City flood services and pump hire firms need to clear flooded underpasses and basement garages without sending anyone into the water. They need a wheeled, radio-controlled diesel pumping machine. It drives from its truck to the water's edge, primes itself, and pumps through ordinary large hoses for a full shift. Coated garage decks scar easily, so the operator must be able to ease tyre scrub in tight turns. Mud, rain and standing water are normal.

A small farm-machinery works will build it. Its edge-routing table ends at 2.5 m. Its castings come from a jobbing foundry, and the volume won't pay for permanent moulds.

| Need | Target or limit |
|---|---|
| Volume | 60 a year |
| Works cost | €65,000 at most |
| Length, width, height | 3.2, 1.6, 2.5 m at most |
| Mass, ready to run | 3.0 t at most |
| Turning | on the spot within a 3.5 m circle, on paving with a grip of 0.8 |
| Easing of tyre scrub | by a third or more |
| Ramp; speed on the flat | 25°; 4 km/h or more |
| Ground clearance | 150 mm or more |
| Wading | 400 mm |
| Pumping | 700 m³/h at 10 m head; solids of 25 mm |
| Priming | from 6 m below the pump |
| Pump casing pressure | 2.5 bar |
| Running time on one tank | 7.5 h |
| Suction connection | DN250 PN10, twelve holes on 350 mm |
| Discharge connection | DN200 PN10, eight holes on 295 mm |
| Load on a front hook | 150 kg |
| Electrical supply | 24 V |
| Emergency stop | motion stops even with one contact stuck |

The designer's answer:

**What the limits demand**

At 3.0 t the machine weighs 29.4 kN, or 7.36 kN a wheel. The hard cases are a turn on dry paving, the 25° ramp, and pumping at full flow.

**1. Turn by driving the sides against each other.** With a 1.52 m wheelbase, a front axle steered to 35° sweeps a circle of about 7 m. Skid steering turns about the middle, and the hitch's corner sweeps about 3.14 m. The price is scrub. With a 1.18 m track, each wheel needs 0.8 × 7.36 kN × 760/962 × 0.385 m = 1,790 N m.

**2. Drive four wheels by oil.** Castors at one end would turn easily. But two driven wheels with half the weight grip with 0.8 × 14.7 × cos 25° = 10.7 kN, and the ramp takes 12.4 kN. Electric wheel motors lose too: four wheels at full torque and speed take 26 kW, over 1,000 A at 24 V.

Each wheel gets an 800 cm³ orbital motor. At 160 bar it gives about 1,830 N m, and 2,290 at the 200 bar relief. It needs no gearbox, which serves the cost limit. A flow divider on each side keeps a lifted wheel from taking all the oil. Spring-applied brakes hold the machine when pressure fails.

**3. Take weight off the scrubbing tyres.** A free wheel halfway between the axles rolls along its own track in a pivot turn, with hardly any scrub. One on each side is lowered by two 50 mm cylinders. At 16 bar they push with 2 × 1,963 mm² × 1.6 MPa = 6.3 kN, about 6.2 after friction. Both sides take 12.4 of the machine's 26.5 kN. A relief at 20 bar limits them to 15.6 kN, so they can't jack the machine up. On the 25° ramp, lowered wheels would leave 0.8 × (29.4 × cos 25° − 12.4) = 11.4 kN of grip against a pull of 12.4, and the machine would slide. So a tilt sensor on the driver board makes the controller lift them above 4°. It must also lift them if the sensor's signal fails, which isn't in the model yet. A lighter machine grips worse here. At 4° and 2.7 t, even with 15.6 kN on them, a grip of 0.2 on wet ground holds 0.2 × (26.5 × cos 4° − 15.6) = 2.2 kN against a pull of 26.5 × sin 4° = 1.8 kN.

The stroke is 300 mm and the wheel meets level ground after 240, which leaves 60 for hollows. At full stroke the 80 mm legs still fill both guide bushes.

**4. Make the hull the axle carrier.** A ladder frame would need separate wheel brackets and guards. Instead, two 10 mm S355 side plates carry the hubs and close the machine in. Two bulkheads at each axle take the wheels' leverage off these plates.

Each axle is forged 42CrMo4 on two 32016 taper roller bearings. Side force and wheel load bend its 80 mm seat with 5.89 × 0.385 + 7.36 × 0.065 = 2.75 kN m; over 50.3 cm³ that is 55 MPa. For wading, the hubs run in oil behind cassette seals, and floor holes drain the hull.

**5. Let one engine do one job at a time.** The impeller takes up to 49 kW and the oil pump up to 45. An engine for both would need 94 kW. A 55 kW diesel can drive either if an electromagnetic clutch disconnects the water pump before the machine drives. While pumping, it has 6 kW left for its fan, the alternator and the idling oil pump; their draw has to be worked out before release. The clutch carries 630 N m against the engine's 350. The pump shaft's key seat leaves about 35 mm of steel, which 350 N m loads to 42 MPa.

**6. Pass dirt and prime dry.** A closed impeller would clog sooner. This one is open, with four vanes and 40 mm ways between them, and runs 1 mm from a replaceable wear plate. The volute's tongue stands 170 − 140 = 30 mm from the impeller's rim; at 15 mm it could trap a 25 mm stone. An oil-free vacuum pump draws air from a vessel on the suction chamber. Rising water lifts a float that shuts the air line. The mechanical seal has its own oil, so it can run dry while priming.

**7. Let the power pack move, but not far.** Engine and pump stand on six hard rubber mounts. With an estimated 914 kg and 133 N/mm sideways a mount, still to be tested, the ramp shifts them 914 × 9.81 × sin 25° / 798 = 4.7 mm. The valve shelf is 14 mm from the gear case. The oil pump's pressure hoses turn back in slack loops to follow this movement.

**8. Keep electrics high and the stop independent.** Batteries stand above 670 mm and the cabinet on the deck. Two relays in series feed the valve coils and clutch, each held by its own contact of the stop button. One stuck contact leaves the other to cut the oil and apply the brakes. The first button contact also carries the fuel solenoid. Hoses and cables lie on the frame. None crosses the lifts' sliding joint, because the cylinder barrels stand still.

**Making sixty a year**

- **Plates:** laser-cut. The hull sides are 2,624 mm long, too long for the 2.5 m table, so their edges are ground by hand.
- **Frame tubes:** sawn from stock box sections. Fenders share one 30 × 30 × 3 tube, which saves set-ups.
- **Pump and wheel housings:** sand-cast from patterns, with draft and flanges left thick for milling. Permanent moulds would not pay.
- **Round parts:** turned. Only the axles are forged, because shaft and wheel flange are one piece.
- **Bought:** engine, radiator, wheels, motors, cylinders, valves, clutch, bearings, seals, vacuum pump and radio. Standard loader wheels serve the cost limit.

**Assembly and service**

1. Weld and paint the frame; set the skirts' rivet nuts.
2. Bolt on the hub units, then add motors and flow dividers from inside.
3. Screw in the leg sleeves from below; push up the carriages, fit the middle wheels and pin the cylinders' upper ends.
4. Fit the batteries. Join engine, radiator and pump, screw the pressure hoses to the oil pump, and lower all in together.
5. Add discharge bends, priming vessel, valves, tanks and cabinet; lay hoses and cables.
6. Fit hatches, main wheels, skirts and hitch; fill and wet-test.

Wheel motors come out through floor hatches with the engine in place. Worn leg bushes come out with their sleeves, from below.

**Check against the brief**

| Target | Verdict |
|---|---|
| 60 a year | Processes suit it; shop hours to be tested |
| Works cost | Not costed; served by gearless motors, stock tube, loader wheels and sand castings. Parts and shop hours must be priced against the €65,000 |
| Size | Met: 2.85 × 1.45 × 2.20 m over the hitch pins' clips, screw heads and valve lever |
| Mass | Met by estimate, about 2.7 t; weigh the first |
| Turning | Circle met, 3.14 m. Torque enough for equal wheel loads; uneven loads to be tested |
| Scrub eased by a third | Met by calculation: 47% of the weight, or 42% at 3.0 t |
| Ramp | Torque enough on average: 1,200 of 1,830 N m a wheel, middle wheels up; the shift of load to the lower axle and the mounts' movement to be tested |
| Speed | Met: 34 rpm on 770 mm tyres, 4.9 km/h |
| Clearance | Met: 200 mm |
| Wading | Lowest cables at about 570 mm; seals to be tested, in mud too, and the cabinet's door gasket in rain |
| 700 m³/h at 10 m | To be tested. The check valve's 176 mm bore is the tight spot, at 8 m/s, and the wide gap at the volute's tongue may cost head; work out both losses first |
| Solids of 25 mm | Met by size: the impeller's ways are 40 mm, and the gap at the volute's tongue is 30 mm; to be tried with stones |
| Priming from 6 m | To be tested. Filling the vessel takes about 0.67 bar of the 0.85 planned |
| Casing at 2.5 bar | To be pressure-tested |
| 7.5 h | Met by calculation: the tank holds 4.54 × 3.14 × 7.69 = 109.6 litres and the pickup leaves 5.6, so 104 litres last 8.3 h at 12.5 l/h, if the measured consumption agrees; above 13.9 l/h the tank must grow. A tank 100 mm lower would last only 7.2 h |
| Hose flanges | Met: twelve holes on 350 mm at the DN250 inlet, eight on 295 mm at the DN200 outlet |
| Hook | One hull bracket alone would see only 8.4 MPa; the 6 mm hull front behind it is the weak spot, to be load-tested |
| 24 V | Met: two 12 V batteries in series |
| Emergency stop | Met by the circuit; test each contact |

The machine can't drive and pump at once. That is the trade for the smaller engine.

**What comes next**

1. Try the first machine on a wet ramp, and see that its middle wheels lift at 4°.
2. Try its pump with 25 mm stones, and measure the head it gives and the fuel it burns at full flow.

design.py (build123d, millimetres) builds the pieces and their assembly, and ends with product, the parts list, where each made piece names the folder of its shop programs. Its other words: bodies: what moves as one, the first standing still; joins: how the copies of a body hold; joints: a tree, each at 0 in the pose drawn; stops: copies that meet at the end of a range; couples: gears, screws, belts and cables; rolls: how it runs on the floor; cables: drawn only; order: each copy with the way it comes from, and how far; show: about six seconds of the product at work; along: threaded on before the wire is fixed; yearly: how many are made in a year; spec: the ratings, loads, sizes and flows of such a product; drives: what moves each axis; tools: tool points with their payload. Part 1 of 6:

FILE: design.py
"""Wheeled flood drainage robot: a diesel pumping set on a skid-steer chassis with two lowering middle wheels."""

import math

from build123d import *

# The radiator end is the front and points to -x. Turned outlines are rows of (diameter, z) or (diameter, z, chamfer).

ADD, CUT = Mode.ADD, Mode.SUBTRACT
X, Y, Z = Vector(1, 0, 0), Vector(0, 1, 0), Vector(0, 0, 1)
SIDES = (-1, 1)  # near, far
CORNERS = [(sx, sy) for sy in SIDES for sx in (-1, 1)]  # near front, near rear, far front, far rear
PITCH = {4: 0.7, 6: 1, 8: 1.25, 10: 1.5, 12: 1.75, 16: 2, 20: 2.5}
CLEAR = {4: 4.5, 6: 6.6, 8: 9, 10: 11, 12: 13.5, 16: 17.5, 20: 22}
HEXAGON = {6: (10, 4, 5.2), 8: (13, 5.3, 6.8), 10: (16, 6.4, 8.4), 12: (18, 7.5, 10.8), 16: (24, 10, 14.8), 20: (30, 12.5, 18)}  # flats, head, nut
GASKET_T, GASKET_SHEET, FOAM_SHEET = 2, 2.5, 5  # the gap of a tightened joint, and the rubber or foam that is squeezed into it
RIVET_HOLE, RIVET_HEAD, RIVET_L = 9, 0.6, 22  # closed-end blind rivet nuts M6, for all screws in 3 mm walls
PLUG_D, PLUG_PITCH, PLUG_THREAD_L = 12, 1.5, 14  # oil plugs, vents and nipples M12 x 1.5
G_QUARTER, G_ONE = (13.16, 1.337), (33.25, 2.309)  # pipe threads: diameter, pitch


def polar(radius, angle):
    return radius * math.cos(math.radians(angle)), radius * math.sin(math.radians(angle))


def bolt_circle(count, pcd, first=None):
    """Evenly spaced points; they straddle the axes unless the first angle is given."""
    return [polar(pcd / 2, (180 / count if first is None else first) + 360 * k / count) for k in range(count)]


def grid(us, vs):
    return [(u, v) for v in vs for u in us]


# ---------------------------------------------------------------- hull
AXLE_X, TYRE_D = 760, 770
AXLE_Z = TYRE_D / 2
HALF_WIDTH, HALF_LENGTH, DECK_Z, FLOOR_Z = 720, 1315, 870, 200  # the far side mirrors the near one
SKIN_T, PLATE_T, SIDE_T = 3, 6, 10
HULL_X, HULL_Y = HALF_LENGTH - SKIN_T, 420
INNER_Y = HULL_Y - SIDE_T
CHIN, FLOOR_X = 150, 1080  # the hull's ends slope at 45 degrees over CHIN
HULL_END_PATH = [(HULL_X - PLATE_T / 2, DECK_Z), (HULL_X - PLATE_T / 2, FLOOR_Z + CHIN + 12), (HULL_X - CHIN - PLATE_T / 2, FLOOR_Z + 12), (FLOOR_X, FLOOR_Z + 12)]
PAN_Z = HULL_END_PATH[-1][1] + PLATE_T / 2  # top of the floor
LIFTING_HOLE, LIFTING_POINTS = 50, grid((-640, 1180), [810])  # for shackles, where slings rise clear of the deck's load to a spreader
BEAM, BEARER = (60, 80, 6), (60, 60, 6)  # box sections of cross members and engine rails, and of the pump's bearer
BEAM_Z = 630
CROSS_MEMBERS = [(-900, BEAM_Z), (140, BEAM_Z), (450, BEAM_Z), (1100, BEAM_Z), (0, PAN_Z + BEAM[1] / 2)]
BULKHEAD_X, BULKHEAD_H, BULKHEAD_Z = 140, 90, 468  # one on each side of an axle, to take the wheels' leverage off the hull's sides
FLOOR_OPENING, FLOOR_HATCH, FLOOR_HATCH_T, HATCH_SCREWS = (240, 540), (344, 590), 4, grid((-159, 159), (-240, 0, 240))  # the wheel motors come out here
DRAIN_HOLE, FLOOR_DRAINS_X = 30, (-980, -540, 540, 980)
RAIL_Z, RAIL_Y = BEAM_Z + BEAM[1], 245  # RAIL_Y: to each side of the crankshaft
RAIL_X = (-HULL_X + PLATE_T, CROSS_MEMBERS[1][0])
MOUNT_D, MOUNT_H, MOUNT_STUD = 75, 50, 37  # rubber mounts
SOCKET_WAY = {8: 20, 12: 30}  # a nut sits inside its tube, on the top wall, and is reached through a hole this wide
FOOT_Z, FOOT_T = RAIL_Z + BEAM[1] / 2 + MOUNT_H, 12
RADIATOR_FEET_X, ENGINE_FEET_X = (-1262, -950), (-690, -25)

# ---------------------------------------------------------------- fenders and skirts
TUBE, TUBE_WALL = 30, 3
FENDER_Y = HALF_WIDTH - SKIN_T - TUBE / 2  # middle of the outer rail
ARM_L = FENDER_Y - TUBE / 2 - HULL_Y
TOP_Z = DECK_Z - TUBE / 2
POST_X = HULL_X - TUBE / 2
ARM_HOLES_Y = (450, 550, 650)
COOLER_X, COOLER_FEET = -1015, 175
VACUUM_X, VACUUM_FEET = -590, 122
TANK_X, TANK_FEET = 718, 248
FUEL_X = -1030
FUEL_FEET = POST_X + FUEL_X
PORTAL_ARM_X, PORTAL_RAIL_Y = 360, 560
ARMS = [(x + s * span, -1) for x, span in ((COOLER_X, COOLER_FEET), (VACUUM_X, VACUUM_FEET), (0, PORTAL_ARM_X), (TANK_X, TANK_FEET)) for s in (-1, 1)]
ARMS += [(FUEL_X + FUEL_FEET, 1)] + [(x + s * span, 1) for x, span in ((0, PORTAL_ARM_X), (TANK_X, TANK_FEET)) for s in (-1, 1)]
ARCH_R, SKIRT_END_Z, SKIRT_MID_Z, SEAM = 435, 425, 622, 1
LOW_Z, STUB_X, HANGER_X = SKIRT_END_Z + TUBE / 2, 1202, 374
SEAM_SCREW, POST_SCREW_Z, STUB_SCREW_X, HANGER_SCREWS_Z = 10, 660, 1222, (645, 770)
END_SCREWS_X = [AXLE_X + SEAM_SCREW + k * (POST_X - AXLE_X - SEAM_SCREW) / 3 for k in range(4)]
MID_SCREWS_X = [(AXLE_X - SEAM_SCREW) * (2 * k / 9 - 1) for k in range(10)]
END_SCREWS = [*grid(END_SCREWS_X, [TOP_Z]), (POST_X, POST_SCREW_Z), (STUB_SCREW_X, LOW_Z)]
MID_SCREWS = grid(MID_SCREWS_X, [TOP_Z]) + grid((-HANGER_X, HANGER_X), HANGER_SCREWS_Z)
PANEL_SCREWS = grid((470, 668), (LOW_Z, TOP_Z))
SIGN = (270, 170, 15)

# ---------------------------------------------------------------- main wheels: z runs outward from the hull's side
WHEEL_BEARING = (80, 125, 29, 29, 22, 24)  # 32016: bore, outside, width, inner ring, outer ring, rollers
CUP_PRESS, SLEEVE_PRESS = 0.06, 0.08
CUP_Z, CUP_SEAT, CONE_SEAT = (50, 76), WHEEL_BEARING[1] - CUP_PRESS, WHEEL_BEARING[0] + 0.02
CONE_Z = (CUP_Z[0] - WHEEL_BEARING[2], CUP_Z[1] + WHEEL_BEARING[2])
WHEEL_SEAL, WHEEL_SEAL_Z = (100, 130, 12), 107  # bore, outside, width
SEAL_STOP = (104, WHEEL_SEAL_Z + WHEEL_SEAL[2])  # the axle's shoulder behind the seal's sleeve
PILOT_D, MOTOR_SPIGOT, MOTOR_PCD, MOTOR_FLANGE, MOTOR_FLANGE_T = 170, 160, 200, 178, 20  # ISO 3019-2 flange 160 B4
HOUSING_D, HOUSING_L, HOUSING_FLANGE_D, HOUSING_FLANGE_T = 160, 120, 232, 22
MOTOR_BOLTS, HOUSING_BOLTS = bolt_circle(4, MOTOR_PCD), bolt_circle(4, 208, 0)
WHEEL_HOUSING = [(MOTOR_SPIGOT, 1 - SIDE_T, 1), (PILOT_D - 0.4, 1 - SIDE_T, 1), (PILOT_D - 0.4, 0), (HOUSING_FLANGE_D, 0, 1), (HOUSING_FLANGE_D, HOUSING_FLANGE_T, 1), (HOUSING_D, HOUSING_FLANGE_T, 2),
                 (HOUSING_D, HOUSING_L, 2), (WHEEL_SEAL[1], HOUSING_L, 1), (WHEEL_SEAL[1], WHEEL_SEAL_Z), (CUP_SEAT, WHEEL_SEAL_Z, 1), (CUP_SEAT, CUP_Z[1]), (112, CUP_Z[1]), (112, CUP_Z[0]),
                 (CUP_SEAT, CUP_Z[0]), (CUP_SEAT, 0, 1), (MOTOR_SPIGOT, 0)]
HUB_PLUGS = (22.5, -67.5)  # degrees over the level: bearings and spline run in oil, which is filled to one plug and drained by the other
SPLINE_TEETH, SPLINE_PCD, SPLINE_Z = 16, 50.8, 60  # ANSI B92.1, 8/16 pitch, 2 1/8 inch: 47 MPa on its flanks at the peak torque
SHAFT_SPLINE, AXLE_SPLINE = (46.5, 53.98, 4.93), (47.6, 55.1, 5.05)  # least and greatest diameter, and the width of a tooth or its gap on the pitch circle
CHIP_ROOM = (58, SPLINE_Z + 10)  # diameter and floor of the undercut in which the spline runs out
AXLE_THREAD, AXLE_RELIEF, AXLE_RELIEF_Z = WHEEL_BEARING[0], 77, (CONE_Z[0] - 3, CONE_Z[0] + 1)  # M80 x 2
AXLE_NUT, TAB_T, TAB_W, TAB_FLOOR = (AXLE_THREAD, 95, 105, 15, 8, 3.5), 1.8, 10, 36  # KM16: thread, face, outside, height, its slots' width and depth; MB16 washer, and the groove for its tab
TABS, TAB_D = 17, 112
AXLE_Z_ENDS, HUB_PILOT, HUB_FLANGE_D, HUB_FLANGE_Z, DISC_Z, DISC_T = (1, 160), 152.2, 245, 128, 148, 8
WHEEL_STUDS = bolt_circle(8, 203.2)  # loader wheel, 8 studs on 8 inches, centre hole 152.4
AXLE = [(AXLE_SPLINE[0], AXLE_Z_ENDS[0], 1), (AXLE_THREAD, AXLE_Z_ENDS[0], 1.5), (AXLE_THREAD, AXLE_RELIEF_Z[0]), *grid([AXLE_RELIEF], AXLE_RELIEF_Z), (CONE_SEAT, AXLE_RELIEF_Z[1]), (CONE_SEAT, CONE_Z[1], 1),
        (WHEEL_SEAL[0], CONE_Z[1], 1.5), (WHEEL_SEAL[0], SEAL_STOP[1]), SEAL_STOP, (SEAL_STOP[0], HUB_FLANGE_Z, 4), (HUB_FLANGE_D, HUB_FLANGE_Z, 1), (HUB_FLANGE_D, DISC_Z, 1), (HUB_PILOT, DISC_Z),
        (HUB_PILOT, AXLE_Z_ENDS[1], 1), (0, AXLE_Z_ENDS[1]), (0, CHIP_ROOM[1]), CHIP_ROOM, (CHIP_ROOM[0], SPLINE_Z), (AXLE_SPLINE[0], SPLINE_Z)]
CENTRE_HOLE = 4  # the depth of the turner's centre in the axle's end
SHIM_D, SHIM_T = 100, 1  # the pack is picked from rings of 0.1 to 1 for an end play of 0.03 to 0.08, measured with the nut tight
SPACER_Z = (CONE_Z[0] + WHEEL_BEARING[3] + SHIM_T, CONE_Z[1] - WHEEL_BEARING[3])
SPACER = [(80.3, SPACER_Z[0], 0.5), (90, SPACER_Z[0], 0.5), (90, SPACER_Z[1], 0.5), (80.3, SPACER_Z[1], 0.5)]
DIVIDER, DIVIDER_X, DIVIDER_Y, DIVIDER_BOLTS = (110, 160, 90), 270, 220, grid((-40, 40), (-65, 65))  # a flow divider for each side, on the hull's floor
RIM_Z, RIM_D, BEAD_R, BEAD_Z, LUGS = 170, 445, 209, 105, 20

# ---------------------------------------------------------------- portals and lifts
PORTAL = (140, 120, 6)
UPRIGHT_X, PORTAL_Y, PORTAL_FOOT_Z, PORTAL_TOP_Z = 170, HULL_Y + PORTAL[1] / 2, 600, 1300
PORTAL_X, WINDOW_Z = UPRIGHT_X + PORTAL[0] / 2, PORTAL_TOP_Z - PORTAL[0]
CYLINDER_X, UPPER_PIN_Z, LOWER_PIN_Z, PIN_D = 287, 1216, 440, 25
PIN_HOLE = PIN_D + 0.5
LIFT = 300
LEG_D, LEG_Z = 80, (372, 1140)  # legs, sleeves and bushes
LIFT_LEG = [(60, 0), (LEG_D, 0), (LEG_D, LEG_Z[1] - LEG_Z[0], 2), (60, LEG_Z[1] - LEG_Z[0])]
SLEEVE_Z, SLEEVE_L, SLEEVE_D, BUSH_D, BUSH_L, WIPER_L = 490, 340, 104, 90, 42, 7
UPRIGHT_FOOT_T, SLEEVE_FLANGE_T, SLEEVE_SCREWS = 15, 12, grid((-56, 56), (-46, 46))  # a sleeve unscrews from below, with both its bushes
GUIDE_SLEEVE = [(BUSH_D, 0, 1), (SLEEVE_D, 0, 1), (SLEEVE_D, SLEEVE_L, 1), (BUSH_D, SLEEVE_L, 1), (BUSH_D, SLEEVE_L - BUSH_L), (84, SLEEVE_L - BUSH_L), (84, BUSH_L + WIPER_L), (BUSH_D, BUSH_L + WIPER_L)]
BUSH_PLAY, BUSH_PRESS, GREASE_Z = 0.6, 0.09, 64  # the play takes up the spacing of two legs and two sleeves as welded
GUIDE_BUSH = [(LEG_D + BUSH_PLAY, 0, 1), (BUSH_D + BUSH_PRESS, 0, 1), (BUSH_D + BUSH_PRESS, BUSH_L, 1), (LEG_D + BUSH_PLAY, BUSH_L, 1)]
CHEEK_T, SMALL_Z = 10, 422
CHEEK_Y = LEG_D / 2 + CHEEK_T / 2  # cheeks and lugs lie this far to each side of the portal's middle
PIN_GRIP, FORK_PLAY = LEG_D + 2 * CHEEK_T, 2
CLIP_WIRE, CLIP_Z = 4, -PIN_GRIP - 2.8  # DIN 11024
CLEVIS_PIN = [(0, 6), (45, 6, 1.5), (45, 0), (PIN_D - 0.1, 0), (PIN_D - 0.1, -PIN_GRIP - 8.5, 1), (0, -PIN_GRIP - 8.5)]
CYLINDER_CLOSED, CYLINDER_PORTS = UPPER_PIN_Z - LOWER_PIN_Z, (62, 640)
SMALL_BEARING = (50, 80, 20, 20, 15.5, 22)  # 32010; z runs outward from the carriage
SMALL_CUP_Z, SMALL_SEAT = (44, 62), SMALL_BEARING[1] - CUP_PRESS
SMALL_CONE_Z = (SMALL_CUP_Z[0] - SMALL_BEARING[2], SMALL_CUP_Z[1] + SMALL_BEARING[2])
STUB_D, STUB_THREAD, STUB_END_Z, SMALL_DISC_Z, SMALL_DISC_T, SMALL_TYRE_D = 60, 45, 95, 106, 6, 365
STUB_SEAT, STUB_RELIEF = SMALL_BEARING[0] - 0.02, STUB_THREAD - 2.4  # g6: the standing cones slide on, and the nut clamps them on a spacer and shims that set their play
SMALL_SEAL = (56, SMALL_BEARING[1], 13)
SMALL_SHIM_D, SMALL_SPACER_Z = 62, (SMALL_CUP_Z[0], SMALL_CUP_Z[1] - SHIM_T)
SMALL_SPACER = [(50.2, SMALL_SPACER_Z[0], 0.5), (58, SMALL_SPACER_Z[0], 0.5), (58, SMALL_SPACER_Z[1], 0.5), (50.2, SMALL_SPACER_Z[1], 0.5)]
STUB_AXLE = [(0, -LEG_D - 2 * CHEEK_T - 5), (STUB_D, -LEG_D - 2 * CHEEK_T - 5, 1), (STUB_D, 0), (70, 0), (70, 6, 1), (SMALL_SEAL[0], 6), (SMALL_SEAL[0], SMALL_CONE_Z[0], 0.3), (STUB_SEAT, SMALL_CONE_Z[0]),
             (STUB_SEAT, SMALL_CONE_Z[1] - 1, 1), (STUB_RELIEF, SMALL_CONE_Z[1] - 1), (STUB_RELIEF, SMALL_CONE_Z[1] + 2), (STUB_THREAD, SMALL_CONE_Z[1] + 2), (STUB_THREAD, STUB_END_Z, 1), (0, STUB_END_Z)]
SMALL_HUB_D = 130
SMALL_HUB = [(SMALL_SEAT, 10, 1), (SMALL_HUB_D, 10, 2), (SMALL_HUB_D, SMALL_DISC_Z, 1), (SMALL_SEAT, SMALL_DISC_Z, 1), (SMALL_SEAT, SMALL_CUP_Z[1]), (70, SMALL_CUP_Z[1]), (70, SMALL_CUP_Z[0]), (SMALL_SEAT, SMALL_CUP_Z[0])]
SMALL_BOLTS = bolt_circle(6, 104)

# ---------------------------------------------------------------- front hitch
HITCH = (80, 80, 5)
HITCH_X, HITCH_Y, HITCH_FOOT_Z, HITCH_KNEE_Z, HITCH_SLOPE, HITCH_BAR_Z = -1420, 360, 530, 710, 32, 642
HITCH_HEAD_Z = (HITCH_BAR_Z + HITCH[0] / 2, 985)
RAFTER_L = (HITCH_Y - HITCH[0] / 2) / math.cos(math.radians(HITCH_SLOPE))
HITCH_PIN_AT, TOOL_PINS_AT, TOP_PIN_AT = (-1425, 485), [(-1478, 555), (-1478, 415)], (-1346, 835)

# ---------------------------------------------------------------- engine and its fittings
DRIVE_Y, DRIVE_Z, FLYWHEEL_X, FLYWHEEL_DEPTH = -50, 920, 40, 40
SAE3_BOLTS, SAE3_PILOT, FLYWHEEL_BOLTS = bolt_circle(12, 428.6), 409.6, bolt_circle(8, 333.4)  # SAE 3 housing, SAE 11.5 flywheel
FAN_RISE, BELT_X, BELT_W, PULLEYS = 210, -828, 13, (150, 120)  # engine's own coordinates, from the flywheel housing's face
PUMP_PAD, PUMP_PAD_PILOT = Vector(-190, -215, -45), 101.6  # SAE J744 B-B pad, with a 1 inch 15T spline for 357 N m; the pump takes 283 at relief
PUMP_PAD_BOLTS, OIL_PUMP_FLANGE_T = [(0, -73), (0, 73)], 14
SILENCER_X, SILENCER_Y, SILENCER_Z, SILENCER_D = (-765, -320), 165, 1490, 145
TURBO_X, TURBO_Z, DOWNPIPE_X, SILENCER_STAY_X = -570, 1310, -650, -380
STACK_X, STACK_Z, STACK_D, STACK_RISE, STACK_BEND, STACK_R, STACK_TIP = -530, 1585, 48, 135, 50, 100, 75
CLEANER_X, CLEANER_Y, CLEANER_Z, CLEANER_D = -10, (-150, 230), 1355, 270
CHARGE_Y, CHARGE_Z, CHARGE_X, CHARGE_D, CHARGE_WALL, CHARGE_R = -275, (1457, 1208), (-932, -783, -628), 51, 2.5, 77
SLEEVE_LAP, SLEEVE_GAP = 45, 5
BOOST_X, BOOST_Y, BOOST_Z, BOOST_BEND = (-927, -790, -535), (155, 320), 1325, 45  # the hot pipe, from its cooler's end by its first bend to the turbocharger
BOOST_RUN = (BOOST_Y[1] - BOOST_Y[0]) / math.tan(math.radians(BOOST_BEND))
RADIATOR_X, RADIATOR_Y, RADIATOR_Z = (-1220, -980), (-310, 200), (FOOT_Z, 1385, 1495)
COOLER_Y, COOLER_W, COOLER_D, COOLER_H, COOLER_FAN_Z, COOLER_PORT_X, COOLER_PORT_Y = -532, 376, 126, 338, 170, 147, 22
HOSE_Z = 1320
VACUUM_Y = -(ARM_HOLES_Y[1] + ARM_HOLES_Y[2]) / 2

# ---------------------------------------------------------------- water pump: z runs along the shaft toward the rear
BELL_L, BELL_FLANGE_T, BELL_NOSE_T, BELL_SPIGOT = 260, 16, 24, 7.8
BELL_OUTSIDE, BELL_INSIDE = [(398, BELL_FLANGE_T, 6), (186, BELL_L)], [(166, BELL_L - BELL_NOSE_T, 5), (378, BELL_FLANGE_T), (380, -6)]
BELL = [(SAE3_PILOT - 0.15, -6), (SAE3_PILOT - 0.15, 0), (450, 0), (449, BELL_FLANGE_T), *BELL_OUTSIDE, (109.95, BELL_L), (109.95, BELL_L + BELL_SPIGOT), (72, BELL_L + BELL_SPIGOT), (72, BELL_L - 2),
        (56, BELL_L - 2), (56, BELL_L - BELL_NOSE_T), *BELL_INSIDE]
CARRIER_X, CARRIER_L, CARRIER_D = FLYWHEEL_X + BELL_L, 265, 156
CARRIER_BOLTS = bolt_circle(6, 132)
PUMP_BEARING, PUMP_SEAT = (50, 110, 27), 50.01  # 6310, on a k5 seat
PUMP_BEARINGS_Z, CARRIER_SEAL_Z, BATH_Z, SEAL_ROOM_Z = (8, 200), 234, 70, 254
OIL_PLUGS = [(BATH_Z, -40), (BATH_Z, -90), (SEAL_ROOM_Z, 120), (SEAL_ROOM_Z, 240)]  # z and angle: level and drain of the bearings' bath; bleed and drain of the mechanical seal's room
BATH_VENT_AT, SEAL_FEED_AT, OIL_BOTTLE_AT, BOTTLE_STUD = (BATH_Z, 90), (SEAL_ROOM_Z, 60), (130, 90), 10  # a clear bottle keeps the seal's room full
CARRIER_CORD, CORD_ROOM, REGISTER_L = 2.5, 2, 6  # an O-ring at each end
CARRIER = [(110, CORD_ROOM, 0.5), (117, CORD_ROOM), (117, 0), (CARRIER_D, 0, 1), (CARRIER_D, CARRIER_L, 1), (99.95, CARRIER_L), (99.95, CARRIER_L + REGISTER_L - CORD_ROOM, 0.3),
           (93, CARRIER_L + REGISTER_L - CORD_ROOM), (93, CARRIER_L + REGISTER_L - 0.5), (84, CARRIER_L + REGISTER_L - 0.5, 1), (84, CARRIER_SEAL_Z + 10), (72, CARRIER_SEAL_Z + 10, 1), (72, CARRIER_SEAL_Z),
           (56, CARRIER_SEAL_Z), (56, 230), (96, 230), (96, PUMP_BEARINGS_Z[1] + PUMP_BEARING[2]), (110, PUMP_BEARINGS_Z[1] + PUMP_BEARING[2])]
CASING_X, CASING_Z, CASING_R, CASING_W, CASING_WALL, PAD_Z, PAD_D, CASING_BORE = 650, 1000, 380, 244, 10, 144, 410, 290
CASING_BOLTS = bolt_circle(8, 350)
NECK_Y, NECK_Z, NECK_D, DISCHARGE_D, DISCHARGE_TURN = 260, 1435, 220, 200, 20
DN200_D, DN200_T, DN200_BOLTS = 340, 24, bolt_circle(8, 295)  # DN200 PN10
DN250_D, DN250_T, DN250_BOLTS = 395, 26, bolt_circle(12, 350)  # DN250 PN10
CASING_FEET_Y, CASING_FOOT_Z, EYE_Y, EYE_Z = 150, 600, -40, 1408
TAP_LEAD = 4  # a blind thread goes this far past its stud
EYE_SHANK, DRAIN_PLUG, SCROLL_DRAIN = 20.5, 24, (16, 112)  # the scroll is drained through a hole in line with the plug: diameter, depth
BEARER_Z = CASING_FOOT_Z - MOUNT_H - BEARER[1] / 2
VOLUTE = [(170 + 8 * k, 50 + 31 * k) for k in range(11)]  # radius and angle of the scroll's inner face; its tongue stands 30 off the impeller's rim, for solids of 25
COVER_X, COVER_T, COVER_FLOOR_T = CASING_X - PAD_Z - GASKET_T, 20, 26
COVER_FLOOR = CARRIER_X + CARRIER_L - COVER_X
COVER_DISH = [(170, COVER_FLOOR), (178, COVER_FLOOR + 6), (250, COVER_FLOOR + 6, 5), (260, -COVER_T)]
COVER = [(403, -COVER_T), (402, 0), (CASING_BORE - 0.2, 0), (CASING_BORE - 0.2, 24), (280, 24), (280, 27), (276, COVER_FLOOR + COVER_FLOOR_T), (68, COVER_FLOOR + COVER_FLOOR_T), (68, COVER_FLOOR + COVER_FLOOR_T - 12),
         (56, COVER_FLOOR + COVER_FLOOR_T - 12), (56, COVER_FLOOR + REGISTER_L), (100, COVER_FLOOR + REGISTER_L), (100, COVER_FLOOR), *COVER_DISH]
SEAL_L = 30
IMPELLER_X, IMPELLER_D, SHROUD_T, IMPELLER_HUB_L, VANES, WEAR_X = CARRIER_X + CARRIER_L + COVER_FLOOR_T + SEAL_L, 280, 12, 66, 4, 750
VANE_GAP = 1  # outlasts the squeeze of the two casing gaskets
VANE_H = WEAR_X - IMPELLER_X - VANE_GAP
VANE = [(62 + 19 * k, -24 * k) for k in range(5)]  # radius and angle of a vane's middle line
COUPLING_L, CLUTCH_D, CLUTCH_BORE, CLUTCH_HUB_Z = 95, 200, 40, (12, 127)  # the hub's ends, from the face of the clutch's drum
CLUTCH_X, DRIVE_PIN, DRIVE_PINS = FLYWHEEL_X - FLYWHEEL_DEPTH + COUPLING_L + 3, (20, 33), bolt_circle(6, 140)  # its pins plug into the coupling's rubber
TORQUE_PIN_AT, GROMMET_Z, GROMMET_D = (66, 0), 190, 12
CIRCLIP, CIRCLIP_Z = (37.5, 1.85, 1.75), 6  # DIN 471 40: the groove's diameter and width, the ring's thickness; where the hub starts on the shaft
SHAFT_X = CLUTCH_X + CLUTCH_HUB_Z[0] - CIRCLIP_Z
CLUTCH_SEAT_L = CLUTCH_X + CLUTCH_HUB_Z[1] - SHAFT_X
SHAFT_STEPS = [x - SHAFT_X for x in (CARRIER_X - 15, CARRIER_X + PUMP_BEARINGS_Z[0] + PUMP_BEARING[2], CARRIER_X + PUMP_BEARINGS_Z[1], CARRIER_X + CARRIER_SEAL_Z + 13, IMPELLER_X, IMPELLER_X + IMPELLER_HUB_L - 2)]
PUMP_SHAFT = [(0, 0), (39.95, 0, 1), (39.95, CIRCLIP_Z - CIRCLIP[1]), (CIRCLIP[0], CIRCLIP_Z - CIRCLIP[1]), (CIRCLIP[0], CIRCLIP_Z), (39.95, CIRCLIP_Z), (39.95, CLUTCH_SEAT_L), (46, CLUTCH_SEAT_L, 0.5),
              (46, SHAFT_STEPS[0]), (PUMP_SEAT, SHAFT_STEPS[0], 1.5), (PUMP_SEAT, SHAFT_STEPS[1]), (60, SHAFT_STEPS[1], 0.5), (60, SHAFT_STEPS[2], 0.5), (PUMP_SEAT, SHAFT_STEPS[2]),
              (PUMP_SEAT, SHAFT_STEPS[3], 1.5), (45, SHAFT_STEPS[3]), (45, SHAFT_STEPS[4], 0.5), (39.93, SHAFT_STEPS[4]), (39.93, SHAFT_STEPS[5], 1), (0, SHAFT_STEPS[5])]
KEYS = [(12, 8, 80, 64, CLUTCH_BORE / 2 - 5), (12, 8, 56, SHAFT_STEPS[4] + 32, 40 / 2 - 5)]  # DIN 6885 A: width, height, length, middle, floor
IMPELLER_WASHER = [(17, 0, 0.5), (62, 0, 0.5), (62, 8, 3), (17, 8, 0.5)]
CHAMBER_X = CASING_X + PAD_Z + GASKET_T
WEAR_T, WEAR_SCREWS, WEAR_COUNTERBORE, WEAR_THREAD_L = CHAMBER_X - WEAR_X, bolt_circle(4, 255), 18, 13
WEAR_PLATE = [(200, 0, 3), (CASING_BORE - 0.2, 0, 1), (CASING_BORE - 0.2, WEAR_T, 1), (200, WEAR_T, 1)]
# suction chamber, from the middle of its flange on the casing
CHAMBER_T, POT_X, POT_R, POT_Z, POT_EDGE = 20, 190, 150, (-165, 470), 70
INLET_X, INLET_Z, INLET_D = 1220 - CHAMBER_X, 295, 250
HATCH_X, HATCH_D, HATCH_BORE, HATCH_BOLTS = 362, 190, 120, bolt_circle(4, 156)
RISER_X, RISER_Z, RISER_BORE, RISER_BOLTS = 119, 500, 80, bolt_circle(6, 116)
# discharge bends
BEND_R, BEND_ANGLE, BEND_LEAD, BEND_TAIL, BEND_FLARE, BEND_WALL = 260, 45, 45, 35, 238, 9
CORE_PRINT = 60
BACK_FACES = (254, 304, 318)  # the flanges' backs are machined down to these diameters: DN200, tilted, suction chamber
TILT_D, TILT_T, TILT_BOLTS = 370, 20, bolt_circle(8, 332)
CHECK_D, CHECK_T, FLAP_PIN = 318, 24, (-104, 17)  # the bolts centre the check valve

# ---------------------------------------------------------------- primer
VESSEL_H, VESSEL_D, VESSEL_WALL, VESSEL_FLOOR, LID_D, LID_T, EAR_D, EAR_H = 323, 330, 7, 20, 352, 14, 30, 30
LID_BOLTS = bolt_circle(8, LID_D)
VESSEL_PLUG_AT = (225, 215)  # angle and height of the plug at which the water level is tried
TOWER_X, TOWER_D, TOWER_H, GAUGE_AT, GAUGE_BOSS_H = -100, 140, 138, (62, -40), 34
TOWER_BORE = 110  # leaves a wall thick enough to feed the tower's roof as it freezes
FLOAT_TRAVEL, SEAT_Z, STOP_HOLE_Z, STOP_HOLE_D, STEM_END_Z = 10, -10, -62, 16, -130  # from the float valve's shoulder
VALVE_GRIP, SEAT_D, STEM_CORD = LID_T + 2 * GASKET_T, 6.5, 2  # so small a seat that the float's 5.8 N pull it open against the vacuum's 3.5
STOP_PIN_Z = STOP_HOLE_Z - STOP_HOLE_D / 2 + 2
VALVE_BODY = [(16.2, -90, 0.5), (36, -90, 1), (36, 0, 0.5), (24, 0), (24, VALVE_GRIP - 4), (21, VALVE_GRIP - 4), (21, VALVE_GRIP), (24, VALVE_GRIP), (24, VALVE_GRIP + 18, 1), (SEAT_D, VALVE_GRIP + 18, 0.5),
              (SEAT_D, SEAT_Z), (16.2, SEAT_Z)]
STEM_TOP = SEAT_Z - FLOAT_TRAVEL - STEM_CORD
VALVE_STEM = [(0, STEM_END_Z - 14), (8, STEM_END_Z - 14, 0.8), (8, STEM_END_Z - 3), (6.2, STEM_END_Z - 3), (6.2, STEM_END_Z), (16, STEM_END_Z, 0.5), (16, STEM_TOP, 0.5), (5.2, STEM_TOP),
              (5.2, STEM_TOP + STEM_CORD), (6, STEM_TOP + STEM_CORD), (6, STEM_TOP + 4, 0.8), (0, STEM_TOP + 4)]
FILTER_H, AIR_LINE_H, G_HALF, G_HALF_PITCH = 152, 193, 20.955, 1.814
AIR_VALVE_X, NIPPLE_L, PIPE_THREAD_L = 62, 96, 13
AIR_NIPPLE = [(15, 0), (G_HALF, 0, 1), (G_HALF, NIPPLE_L, 1), (15, NIPPLE_L)]

# ---------------------------------------------------------------- tanks and cabinet: from the middle of the base plate's top
TANK_Y, TANK_W, TANK_D, TANK_H = 515, 460, 230, 459
FUEL_Y, FUEL_D, FUEL_H = 435, 320, 769
SHIELD_T, SHIELD_GAP, SHIELD_LEGS, SHIELD_Z = 2, 18, (150, 200), (300, 795)  # a heat shield round the corner next to the exhaust, open below and above for the air
TOP_T = 12  # the tanks' tops are tapped for their fittings
OIL_DRAIN_AT, FUEL_DRAIN_AT, DRAIN_BOSS = (-170, -60), (-150, 110), (48, 16)  # under the base plates
BASE_Z = DECK_Z + PLATE_T
TANK_BOLTS = grid((-TANK_FEET, TANK_FEET), (TANK_Y - ARM_HOLES_Y[0], TANK_Y - ARM_HOLES_Y[2]))
FUEL_BOLTS = grid((-FUEL_FEET, FUEL_FEET), (ARM_HOLES_Y[0] - FUEL_Y, ARM_HOLES_Y[2] - FUEL_Y))
TANK_COVER_Z, TANK_COVER_D, TANK_COVER_T, TANK_OPENING, TANK_COVER_BOLTS = 259, 265, 10, 205, bolt_circle(6, 240, 30)
TANK_COVER = [(0, 0), (TANK_COVER_D, 0, 0.5), (TANK_COVER_D, TANK_COVER_T, 1.5), (222, TANK_COVER_T), (214, TANK_COVER_T + 6), (0, TANK_COVER_T + 6)]
LEVEL_Y, LEVEL_Z, SUCTION_AT = -78, (267, 419), (15, 70)
FILTER_AT, FILTER_BOLTS, FILTER_HOLE, BREATHER_AT = (128, 5), bolt_circle(4, 150), 96, (-150, -10)
FILTER_GAUGE = (72, 0, 60)
FILLER_AT, SENDER_AT = (30, -35), (160, 0)
BOSS_D, BOSS_THREAD, BOSS_L = 64, 48, 42
TANK_BOSS = [(44, -SKIN_T), (55.6, -SKIN_T, 0.5), (55.6, 0), (BOSS_D, 0), (BOSS_D, BOSS_L, 1), (BOSS_THREAD, BOSS_L), (BOSS_THREAD, BOSS_L - 18), (50, BOSS_L - 18), (50, BOSS_L - 22), (44, BOSS_L - 22)]
# the cabinet and all in it
CABINET_H = TANK_H + TOP_T - PLATE_T
DOOR_WASHER = (11, 6.4, 3)  # on a rivet nut's head: the door tightens on it, with its foam squeezed by 1.4
LIP, SILL_H, EAVES = 32, 36, 20  # the roof stands out over the door
DOOR_SCREW_U = 212
LIP_SCREWS = grid((-DOOR_SCREW_U, DOOR_SCREW_U), [SILL_H / 2 + (CABINET_H - SILL_H) * k / 3 for k in range(4)])
SILL_SCREWS = grid((-DOOR_SCREW_U / 3, DOOR_SCREW_U / 3), (SILL_H / 2, CABINET_H - SILL_H / 2))
DOOR_SCREWS = LIP_SCREWS + SILL_SCREWS
BOARD_W, BOARD_H, BOARD_T, BOARD_AT, STANDOFF_D, STANDOFF_H = 220, 130, 1.6, (80, 330), 7.1, 11
BOARD_HOLES = grid((-BOARD_W / 2 + 6, 0, BOARD_W / 2 - 6), (-BOARD_H / 2 + 6, BOARD_H / 2 - 6))
HEADER_V = 47  # the board's keyed sockets, no two of one size, stand along its lower and its upper edge
HEADERS = {"valves": (-59, -HEADER_V), "engine": (24, -HEADER_V), "relays": (82, -HEADER_V), "receiver": (-80, HEADER_V), "panel": (-30, HEADER_V), "stop button": (30, HEADER_V), "supply": (84, HEADER_V)}
RECEIVER_AT, RECEIVER_SCREWS = (-120, 340), [(0, -70), (0, 70)]
RELAYS_AT, RELAYS_SCREWS = (85, 100), [(-95, 0), (95, 0)]
GLANDS_AT, SOCKETS_AT, GLAND_HOLE = grid((-170, -120), (56, 106)) + [(-120, 156)], grid((-170, -120), [206]), 25.3
VENT_AT, ANTENNA_AT, ANTENNA_H, PLUG_END = (0, 416), (-162, -75), 250, 62
STOP_AT, ISOLATOR_AT, ISOLATOR_SCREWS = (0, 380), (0, 150), [(0, -42), (0, 42)]
PANEL_AT, PANEL_FEET, PANEL_GLAND_AT = (100, -75), [(-45, 0), (45, 0)], (100, 40)
SHELF_W, SHELF_D, SHELF_Z, SHELF_T = 244, 112, 876, 4  # it ends clear of the engine's gear case as that moves on the mounts
SHELF_SCREWS = grid((-60, 60), [SHELF_Z - 48])
VALVE_X, VALVE_Y, VALVE_BOLTS, VALVE_SECTIONS = 48, -352, grid((-80, 80), (-30, 30)), (-66, -22, 22, 66)
VALVE_BLOCK, VALVE_ROWS, SECTION_H, COIL_H = (196, 104, 165), (34, 86, 138), 42, 78  # its ports are so far apart that a spanner fits between the nuts
LIFT_ELBOWS_X, LIFT_ELBOW = (-78, -42, -6, 30), (28, 62)  # in the near portal's window; how far one stands out, and up
BATTERY, BATTERY_GAP, TRAY_AT, CLAMP_BOLTS = (175, 242, 190), 8.5, (333, 280), [(0, -80), (0, 80)]
TRAY_Z, BATTERY_ROD_L = BEAM_Z + BEAM[1] / 2, 220
HANDSET_AT = (-1172, 330)


# ================================================================ drawing helpers
def at(origin, z=Z, x=None):
    return Plane(origin, x_dir=x, z_dir=z).location


def cornered(points, chamfers=False, close=True):
    """Edges through corners (u, v); a third number rounds or chamfers that corner."""
    corners, runs = [Vector(p[0], p[1]) for p in points], []
    for k, (point, corner) in enumerate(zip(points, corners)):
        if len(point) == 2:
            runs.append([corner])
            continue
        back, on = (corners[k - 1] - corner).normalized(), (corners[(k + 1) % len(corners)] - corner).normalized()
        half = math.radians(back.get_angle(on)) / 2
        reach = point[2] if chamfers else point[2] / math.tan(half)
        middle = [] if chamfers else [corner + (back + on).normalized() * point[2] * (1 / math.sin(half) - 1)]
        runs.append([corner + back * reach, *middle, corner + on * reach])
    edges = []
    for k, run in enumerate(runs):
        if len(run) > 1:
            edges.append(Edge.make_three_point_arc(*run) if len(run) == 3 else Edge.make_line(*run))
        following = runs[(k + 1) % len(runs)][0]
        if (close or k < len(runs) - 1) and (following - run[-1]).length > 1e-6:
            edges.append(Edge.make_line(run[-1], following))
    return Wire(edges)


def outline(points):
    face = Face(cornered(points))
    return face if face.normal_at().Z > 0 else -face


def half_section(rows, rounded=False):
    """The face in XZ that a turned outline encloses."""
    return Plane.XZ * Face(cornered([(row[0] / 2, *row[1:]) for row in rows], not rounded))


def revolved(rows, place=Location(), rounded=True):
    return place * Solid.revolve(half_section(rows, rounded), 360, Axis.Z)


def round_pattern(shape, count, first=0):
    return [shape.transformed(rotate=(0, 0, first + 360 * k / count)) for k in range(count)]


def rod(start, end, d, mode=ADD, end_d=None):
    start, end = Vector(start), Vector(end)
    plane, length = Plane(start, z_dir=end - start), (end - start).length
    add(Solid.make_cone(d / 2, end_d / 2, length, plane) if end_d else Solid.make_cylinder(d / 2, length, plane), mode=mode)


def block(xs, ys, zs, radius=0, along=None, mode=ADD):
    """A block between limits, rounded on all edges or on those along an axis."""
    solid = Solid.make_box(*(abs(b - a) for a, b in (xs, ys, zs)), Plane((min(xs), min(ys), min(zs))))
    add(solid.fillet(radius, solid.edges().filter_by(along) if along else solid.edges()) if radius else solid, mode=mode)


def hexagon(flats, zs, place=Location(), mode=ADD):
    face = outline([polar(flats / math.sqrt(3), 60 * k) for k in range(6)])
    add(place * Solid.extrude(Pos(0, 0, zs[0]) * face, Z * (zs[1] - zs[0])), mode=mode)


def swept(points, d, radius, wall=0):
    """A round bar or tube along corners in XY, bent to one radius."""
    path = cornered([points[0], *[(*p, radius) for p in points[1:-1]], points[-1]], close=False)
    plane = Plane(path @ 0, z_dir=path % 0)
    return Solid.sweep(Face(Wire.make_circle(d / 2, plane), [Wire.make_circle(d / 2 - wall, plane)] if wall else []), path)


def drilled(points, d, depth, place=Location()):
    """Holes that go down from z = 0 of a place."""
    add([place * Pos(u, v, -depth) * Solid.make_cylinder(d / 2, depth) for u, v in points], mode=CUT)


def tapped(points, d, depth, place=Location()):
    """Blind threads that go down from z = 0 of a place; the drill goes three pitches deeper."""
    core, floor = d - PITCH[d], -depth - 3 * PITCH[d]
    hole = revolved([(0, 0), (d, 0), (d, -depth), (core, -depth), (core, floor), (0, floor - 0.18 * core)])
    add([place * Pos(u, v, 0) * hole for u, v in points], mode=CUT)


def plate(corners, thickness, *holes):
    """A flat piece on z = 0; each set of holes is (diameter, points)."""
    with BuildPart() as flat:
        with BuildSketch():
            add(outline(corners))
            for d, points in holes:
                with Locations(*points):
                    Circle(d / 2, mode=CUT)
        extrude(amount=thickness)
    return flat.part


def disc(d, bore, thickness, *holes):
    with BuildPart() as flat:
        with BuildSketch():
            Circle(d / 2)
            for size, points in ([(bore, [(0, 0)])] if bore else []) + list(holes):
                with Locations(*points):
                    Circle(size / 2, mode=CUT)
        extrude(amount=thickness)
    return flat.part


def oblong(us, vs, radius=2):
    return [(us[0], vs[0], radius), (us[1], vs[0], radius), (us[1], vs[1], radius), (us[0], vs[1], radius)]


def bend_radius(thickness):
    return 1.5 * thickness


def folded_section(path, thickness):
    """The section of a sheet that is folded along the middle line of a path."""
    points = [Vector(*p) for p in path]
    ways = [(b - a).normalized() for a, b in zip(points, points[1:])]
    sides = []
    for side in (1, -1):
        shift = [Z.cross(way) * side * thickness / 2 for way in ways]
        corners = [tuple(points[0] + shift[0])[:2]]
        for k in range(1, len(ways)):
            inside = ways[k - 1].cross(ways[k]).Z * side > 0
            corner = points[k] + (shift[k - 1] + shift[k]) / (1 + ways[k - 1].dot(ways[k]))
            corners.append((corner.X, corner.Y, bend_radius(thickness) + (0 if inside else thickness)))
        sides += (corners + [tuple(points[-1] + shift[-1])[:2]])[::side]
    return outline(sides)


def box_tube(section, length, holes=(), mitres=(0, 0)):
    """Box section along z; each hole is (point on the skin, way in, diameter, depth)."""
    w, h, wall = section
    slopes = [math.tan(math.radians(m)) for m in mitres]
    with BuildPart() as tube:
        with BuildSketch(Plane.XY.offset(-w)):
            RectangleRounded(w, h, 1.5 * wall)
            RectangleRounded(w - 2 * wall, h - 2 * wall, wall / 2, mode=CUT)
        extrude(amount=length + 2 * w)
        split(bisect_by=Plane((0, 0, 0), z_dir=(-slopes[0], 0, 1)))
        split(bisect_by=Plane((0, 0, length), z_dir=(slopes[1], 0, -1)))
        for point, way, d, depth in holes:
            rod(point, Vector(point) + way * depth, d, CUT)
    return tube.part


def turned(rows):
    with BuildPart() as piece:
        revolve(half_section(rows), Axis.Z)
    return piece.part


FLIP = Rot(180, 0, 0)
Z_TO_X, Z_TO_FRONT, Z_TO_NEAR = at((0, 0, 0), X, Y), at((0, 0, 0), -X, -Y), at((0, 0, 0), -Y, X)  # each keeps its own y upright


# ================================================================ hull
def make_hull_side():
    corners = [(-HULL_X, DECK_Z), (-HULL_X, FLOOR_Z + CHIN), (CHIN - HULL_X, FLOOR_Z), (HULL_X - CHIN, FLOOR_Z), (HULL_X, FLOOR_Z + CHIN), (HULL_X, DECK_Z)]
    axles = grid((-AXLE_X, AXLE_X), [AXLE_Z])
    bolts = [(CLEAR[d], [(x + u, z + v) for x, z in axles for u, v in circle]) for d, circle in ((16, MOTOR_BOLTS), (12, HOUSING_BOLTS))]
    return plate(corners, SIDE_T, (PILOT_D, axles), *bolts, (LIFTING_HOLE, LIFTING_POINTS), (CLEAR[10], SHELF_SCREWS))


def make_hull_end():
    with BuildPart() as end:
        extrude(folded_section(HULL_END_PATH, PLATE_T), 2 * INNER_Y, dir=Z)
    return end.part


FLOOR_THREADS = [(x + u, v) for x in (-AXLE_X, AXLE_X) for u, v in HATCH_SCREWS]


def make_hull_floor():
    with BuildPart() as floor:
        add(plate([(-FLOOR_X, -INNER_Y), (FLOOR_X, -INNER_Y), (FLOOR_X, INNER_Y), (-FLOOR_X, INNER_Y)], PLATE_T, (DRAIN_HOLE, grid(FLOOR_DRAINS_X, [0])), (6, FLOOR_THREADS),
                  *[(CLEAR[8], moved(DIVIDER_BOLTS, (DIVIDER_X, sy * DIVIDER_Y))) for sy in SIDES]))
        with BuildSketch():
            with Locations((-AXLE_X, 0), (AXLE_X, 0)):
                RectangleRounded(*FLOOR_OPENING, 20)
        extrude(amount=PLATE_T, mode=CUT)
    return floor.part


def make_floor_hatch():
    u, v = (size / 2 for size in FLOOR_HATCH)
    return plate(oblong((-u, u), (-v, v), 20), FLOOR_HATCH_T, (CLEAR[6], HATCH_SCREWS), (DRAIN_HOLE, [(0, 0)]))


def make_axle_bulkhead():
    half = [(INNER_Y, PAN_Z), (INNER_Y, BULKHEAD_Z), (INNER_Y - 20, BULKHEAD_Z, 8), (INNER_Y - 78, PAN_Z + BULKHEAD_H, 40)]
    return plate(half + [(-u, *rest) for u, *rest in half[::-1]], SIDE_T)


def bolt_holes(section, places, d):
    """For a bolt in the top wall of a tube, and under it for the socket."""
    _, h, wall = section
    return [hole for z in places for hole in (((0, h / 2, z), -Y, CLEAR[d], wall), ((0, -h / 2, z), Y, SOCKET_WAY[d], wall))]


def side_holes(places):
    """For rivet nuts in the outer wall of a fender tube."""
    return [((TUBE / 2, 0, z), -X, RIVET_HOLE, TUBE_WALL) for z in places]


FENDER_TUBE = (TUBE, TUBE, TUBE_WALL)
ARM_HOLES = bolt_holes(FENDER_TUBE, [y - HULL_Y for y in ARM_HOLES_Y], 8)
PANEL_HOLES_Z = sorted({y - HULL_Y for y, z in PANEL_SCREWS})
TUBES = {  # section, length, holes, mitres
    "cross_member": (BEAM, 2 * INNER_Y),
    "engine_rail": (BEAM, RAIL_X[1] - RAIL_X[0], bolt_holes(BEAM, [x - RAIL_X[0] for x in RADIATOR_FEET_X + ENGINE_FEET_X], 12)),
    "pump_bearer": (BEARER, 2 * INNER_Y, bolt_holes(BEARER, [INNER_Y + s * CASING_FEET_Y for s in SIDES], 12)),
    "fender_rail": (FENDER_TUBE, 2 * HULL_X, side_holes([HULL_X + x for x in MID_SCREWS_X + END_SCREWS_X + [-x for x in END_SCREWS_X]])),
    "fender_arm": (FENDER_TUBE, ARM_L, ARM_HOLES),
    "end_arm": (FENDER_TUBE, ARM_L, side_holes(PANEL_HOLES_Z)),
    "tank_arm": (FENDER_TUBE, ARM_L, ARM_HOLES + side_holes(PANEL_HOLES_Z)),
    "corner_post": (FENDER_TUBE, DECK_Z - TUBE - SKIRT_END_Z, side_holes([POST_SCREW_Z - SKIRT_END_Z])),
    "skirt_stub": (FENDER_TUBE, HULL_X - TUBE - STUB_X, side_holes([STUB_SCREW_X - STUB_X])),
    "skirt_hanger": (FENDER_TUBE, DECK_Z - TUBE - SKIRT_MID_Z - 5, side_holes([z - SKIRT_MID_Z - 5 for z in HANGER_SCREWS_Z])),
    "portal_rail": (FENDER_TUBE, 2 * PORTAL_ARM_X - TUBE),
    "portal_upright": (PORTAL, WINDOW_Z - PORTAL_FOOT_Z),
    "portal_beam": (PORTAL, 2 * PORTAL_X),
    "hitch_leg": (HITCH, HITCH_KNEE_Z - HITCH_FOOT_Z, (), (0, (HITCH_SLOPE - 90) / 2)),
    "hitch_rafter": (HITCH, RAFTER_L, (), ((90 - HITCH_SLOPE) / 2, -HITCH_SLOPE)),
    "hitch_bar": (HITCH, 2 * HITCH_Y - HITCH[0]),
    "hitch_head": (HITCH, HITCH_HEAD_Z[1] - HITCH_HEAD_Z[0]),
}


def make_cross_member():
    return box_tube(*TUBES["cross_member"])


def make_engine_rail():
    return box_tube(*TUBES["engine_rail"])


def make_pump_bearer():
    return box_tube(*TUBES["pump_bearer"])


def make_fender_rail():
    return box_tube(*TUBES["fender_rail"])


def make_fender_arm():
    return box_tube(*TUBES["fender_arm"])


def make_end_arm():
    return box_tube(*TUBES["end_arm"])


def make_tank_arm():
    return box_tube(*TUBES["tank_arm"])


def make_corner_post():
    return box_tube(*TUBES["corner_post"])


def make_skirt_stub():
    return box_tube(*TUBES["skirt_stub"])


def make_skirt_hanger():
    return box_tube(*TUBES["skirt_hanger"])


def make_portal_rail():
    return box_tube(*TUBES["portal_rail"])


def make_portal_upright():
    return box_tube(*TUBES["portal_upright"])


def make_portal_beam():
    return box_tube(*TUBES["portal_beam"])


def make_hitch_leg():
    return box_tube(*TUBES["hitch_leg"])

def make_hitch_rafter():
    return box_tube(*TUBES["hitch_rafter"])


def make_hitch_bar():
    return box_tube(*TUBES["hitch_bar"])


def make_hitch_head():
    return box_tube(*TUBES["hitch_head"])


# ================================================================ skirts
def make_skirt_end():
    with BuildPart() as skirt:
        with BuildSketch():
            add(outline([(AXLE_X + SEAM / 2, SKIRT_END_Z), (HALF_LENGTH, SKIRT_END_Z, 2), (HALF_LENGTH, DECK_Z, 2), (AXLE_X + SEAM / 2, DECK_Z)]))
            with Locations((AXLE_X, AXLE_Z)):
                Circle(ARCH_R, mode=CUT)
            with Locations(*END_SCREWS):
                Circle(CLEAR[6] / 2, mode=CUT)
        extrude(amount=SKIN_T)
    return skirt.part


def make_skirt_middle():
    with BuildPart() as skirt:
        with BuildSketch():
            with Locations((0, (DECK_Z + SKIRT_MID_Z) / 2)):
                Rectangle(2 * AXLE_X - SEAM, DECK_Z - SKIRT_MID_Z)
            with Locations((-AXLE_X, AXLE_Z), (AXLE_X, AXLE_Z)):
                Circle(ARCH_R, mode=CUT)
            with Locations(*MID_SCREWS):
                Circle(CLEAR[6] / 2, mode=CUT)
        extrude(amount=SKIN_T)
    return skirt.part


def make_fender_panel():
    return plate(oblong((HULL_Y, HALF_WIDTH - SKIN_T), (SKIRT_END_Z, DECK_Z)), SKIN_T, (CLEAR[6], PANEL_SCREWS))


def make_sign_plate():
    return plate(oblong((-SIGN[0] / 2, SIGN[0] / 2), (-SIGN[1] / 2, SIGN[1] / 2), 8), SIGN[2])


# ================================================================ main wheel hubs
HUB_PORTS, HUB_PORT_L = [Rot(0, 0, angle) * at((HOUSING_FLANGE_D / 2, 0, HOUSING_FLANGE_T / 2), X) for angle in HUB_PLUGS], (HOUSING_FLANGE_D - WHEEL_BEARING[1]) / 2 + 1


def make_wheel_housing():
    with BuildPart() as housing:
        revolve(half_section(WHEEL_HOUSING), Axis.Z)
        drilled(MOTOR_BOLTS, 16, HOUSING_FLANGE_T, FLIP)
        drilled(HOUSING_BOLTS, 12, HOUSING_FLANGE_T, FLIP)
        for port in HUB_PORTS:
            drilled([(0, 0)], PLUG_D, PLUG_THREAD_L, port)
            drilled([(0, 0)], PLUG_D - PLUG_PITCH, HUB_PORT_L, port)
    return housing.part


def spline(least, greatest, width):
    """The corners of a 30 degree spline, with straight flanks"""
    half = lambda d: math.degrees((width - (d - SPLINE_PCD) * math.tan(math.radians(30))) / SPLINE_PCD)
    return [polar(d / 2, 360 * k / SPLINE_TEETH + s * half(d)) for k in range(SPLINE_TEETH) for d, s in ((least, -1), (greatest, -1), (greatest, 1), (least, 1))]


TAB_GROOVE_END = CONE_Z[0] + TAB_W / 2 + 1


def make_axle():
    """Shaft and wheel flange are one piece."""
    with BuildPart() as axle:
        revolve(half_section(AXLE), Axis.Z)
        extrude(outline(spline(*AXLE_SPLINE)), SPLINE_Z, dir=Z, mode=CUT)
        with BuildSketch(Plane((TAB_FLOOR, 0, 0), Z, X)):
            SlotOverall(2 * TAB_GROOVE_END, TAB_W)
        extrude(amount=TAB_W, mode=CUT)
        drilled(WHEEL_STUDS, 16, DISC_Z - HUB_FLANGE_Z, Pos(0, 0, DISC_Z))
        add(revolved([(0, -CENTRE_HOLE), (2 * CENTRE_HOLE * math.tan(math.radians(30)), 0), (0, 0)], Pos(0, 0, AXLE_Z_ENDS[1])), mode=CUT)
    return axle.part


def make_bearing_spacer():
    return turned(SPACER)


# ================================================================ portals and lifts
def make_beam_cap():
    w, h, wall = PORTAL
    return plate(oblong((-w / 2, w / 2), (-h / 2, h / 2), 1.5 * wall), PLATE_T)


def make_upright_foot():
    w, h, wall = PORTAL
    return plate(oblong((-w / 2, w / 2), (-h / 2, h / 2), 1.5 * wall), UPRIGHT_FOOT_T, (SLEEVE_D + 0.6, [(0, 0)]), (12, SLEEVE_SCREWS))


def make_sleeve_flange():
    w, h, wall = PORTAL
    return plate(oblong((-w / 2, w / 2), (1 - h / 2, h / 2 - 1), 1.5 * wall), SLEEVE_FLANGE_T, (SLEEVE_D + 0.4, [(0, 0)]), (CLEAR[12], SLEEVE_SCREWS))


def make_cylinder_lug():
    root = PORTAL_X + PLATE_T - CYLINDER_X
    return plate([(root, -48), (36, -48, 8), (36, 26, 20), (root, 76)], CHEEK_T, (PIN_HOLE, [(0, 0)]))


GREASE_POINT = at((SLEEVE_D / 2, 0, GREASE_Z), X)


def make_guide_sleeve():
    with BuildPart() as sleeve:
        revolve(half_section(GUIDE_SLEEVE), Axis.Z)
        drilled([(0, 0)], 8, 14, GREASE_POINT)  # M8 x 1
    return sleeve.part


def make_guide_bush():
    return turned(GUIDE_BUSH)


def make_carriage_cheek():
    pin, tip = LOWER_PIN_Z - SMALL_Z, CYLINDER_X + 40
    half = [(PORTAL_X - 10, -60, 30), (tip, pin - 36, 25), (tip, 60, 35)]
    return plate(half + [(-u, v, r) for u, v, r in half[::-1]], CHEEK_T, (STUB_D + 0.3, [(0, 0)]), (PIN_HOLE, [(-CYLINDER_X, pin), (CYLINDER_X, pin)]))


def make_lift_leg():
    return turned(LIFT_LEG)


def make_stub_axle():
    return turned(STUB_AXLE)
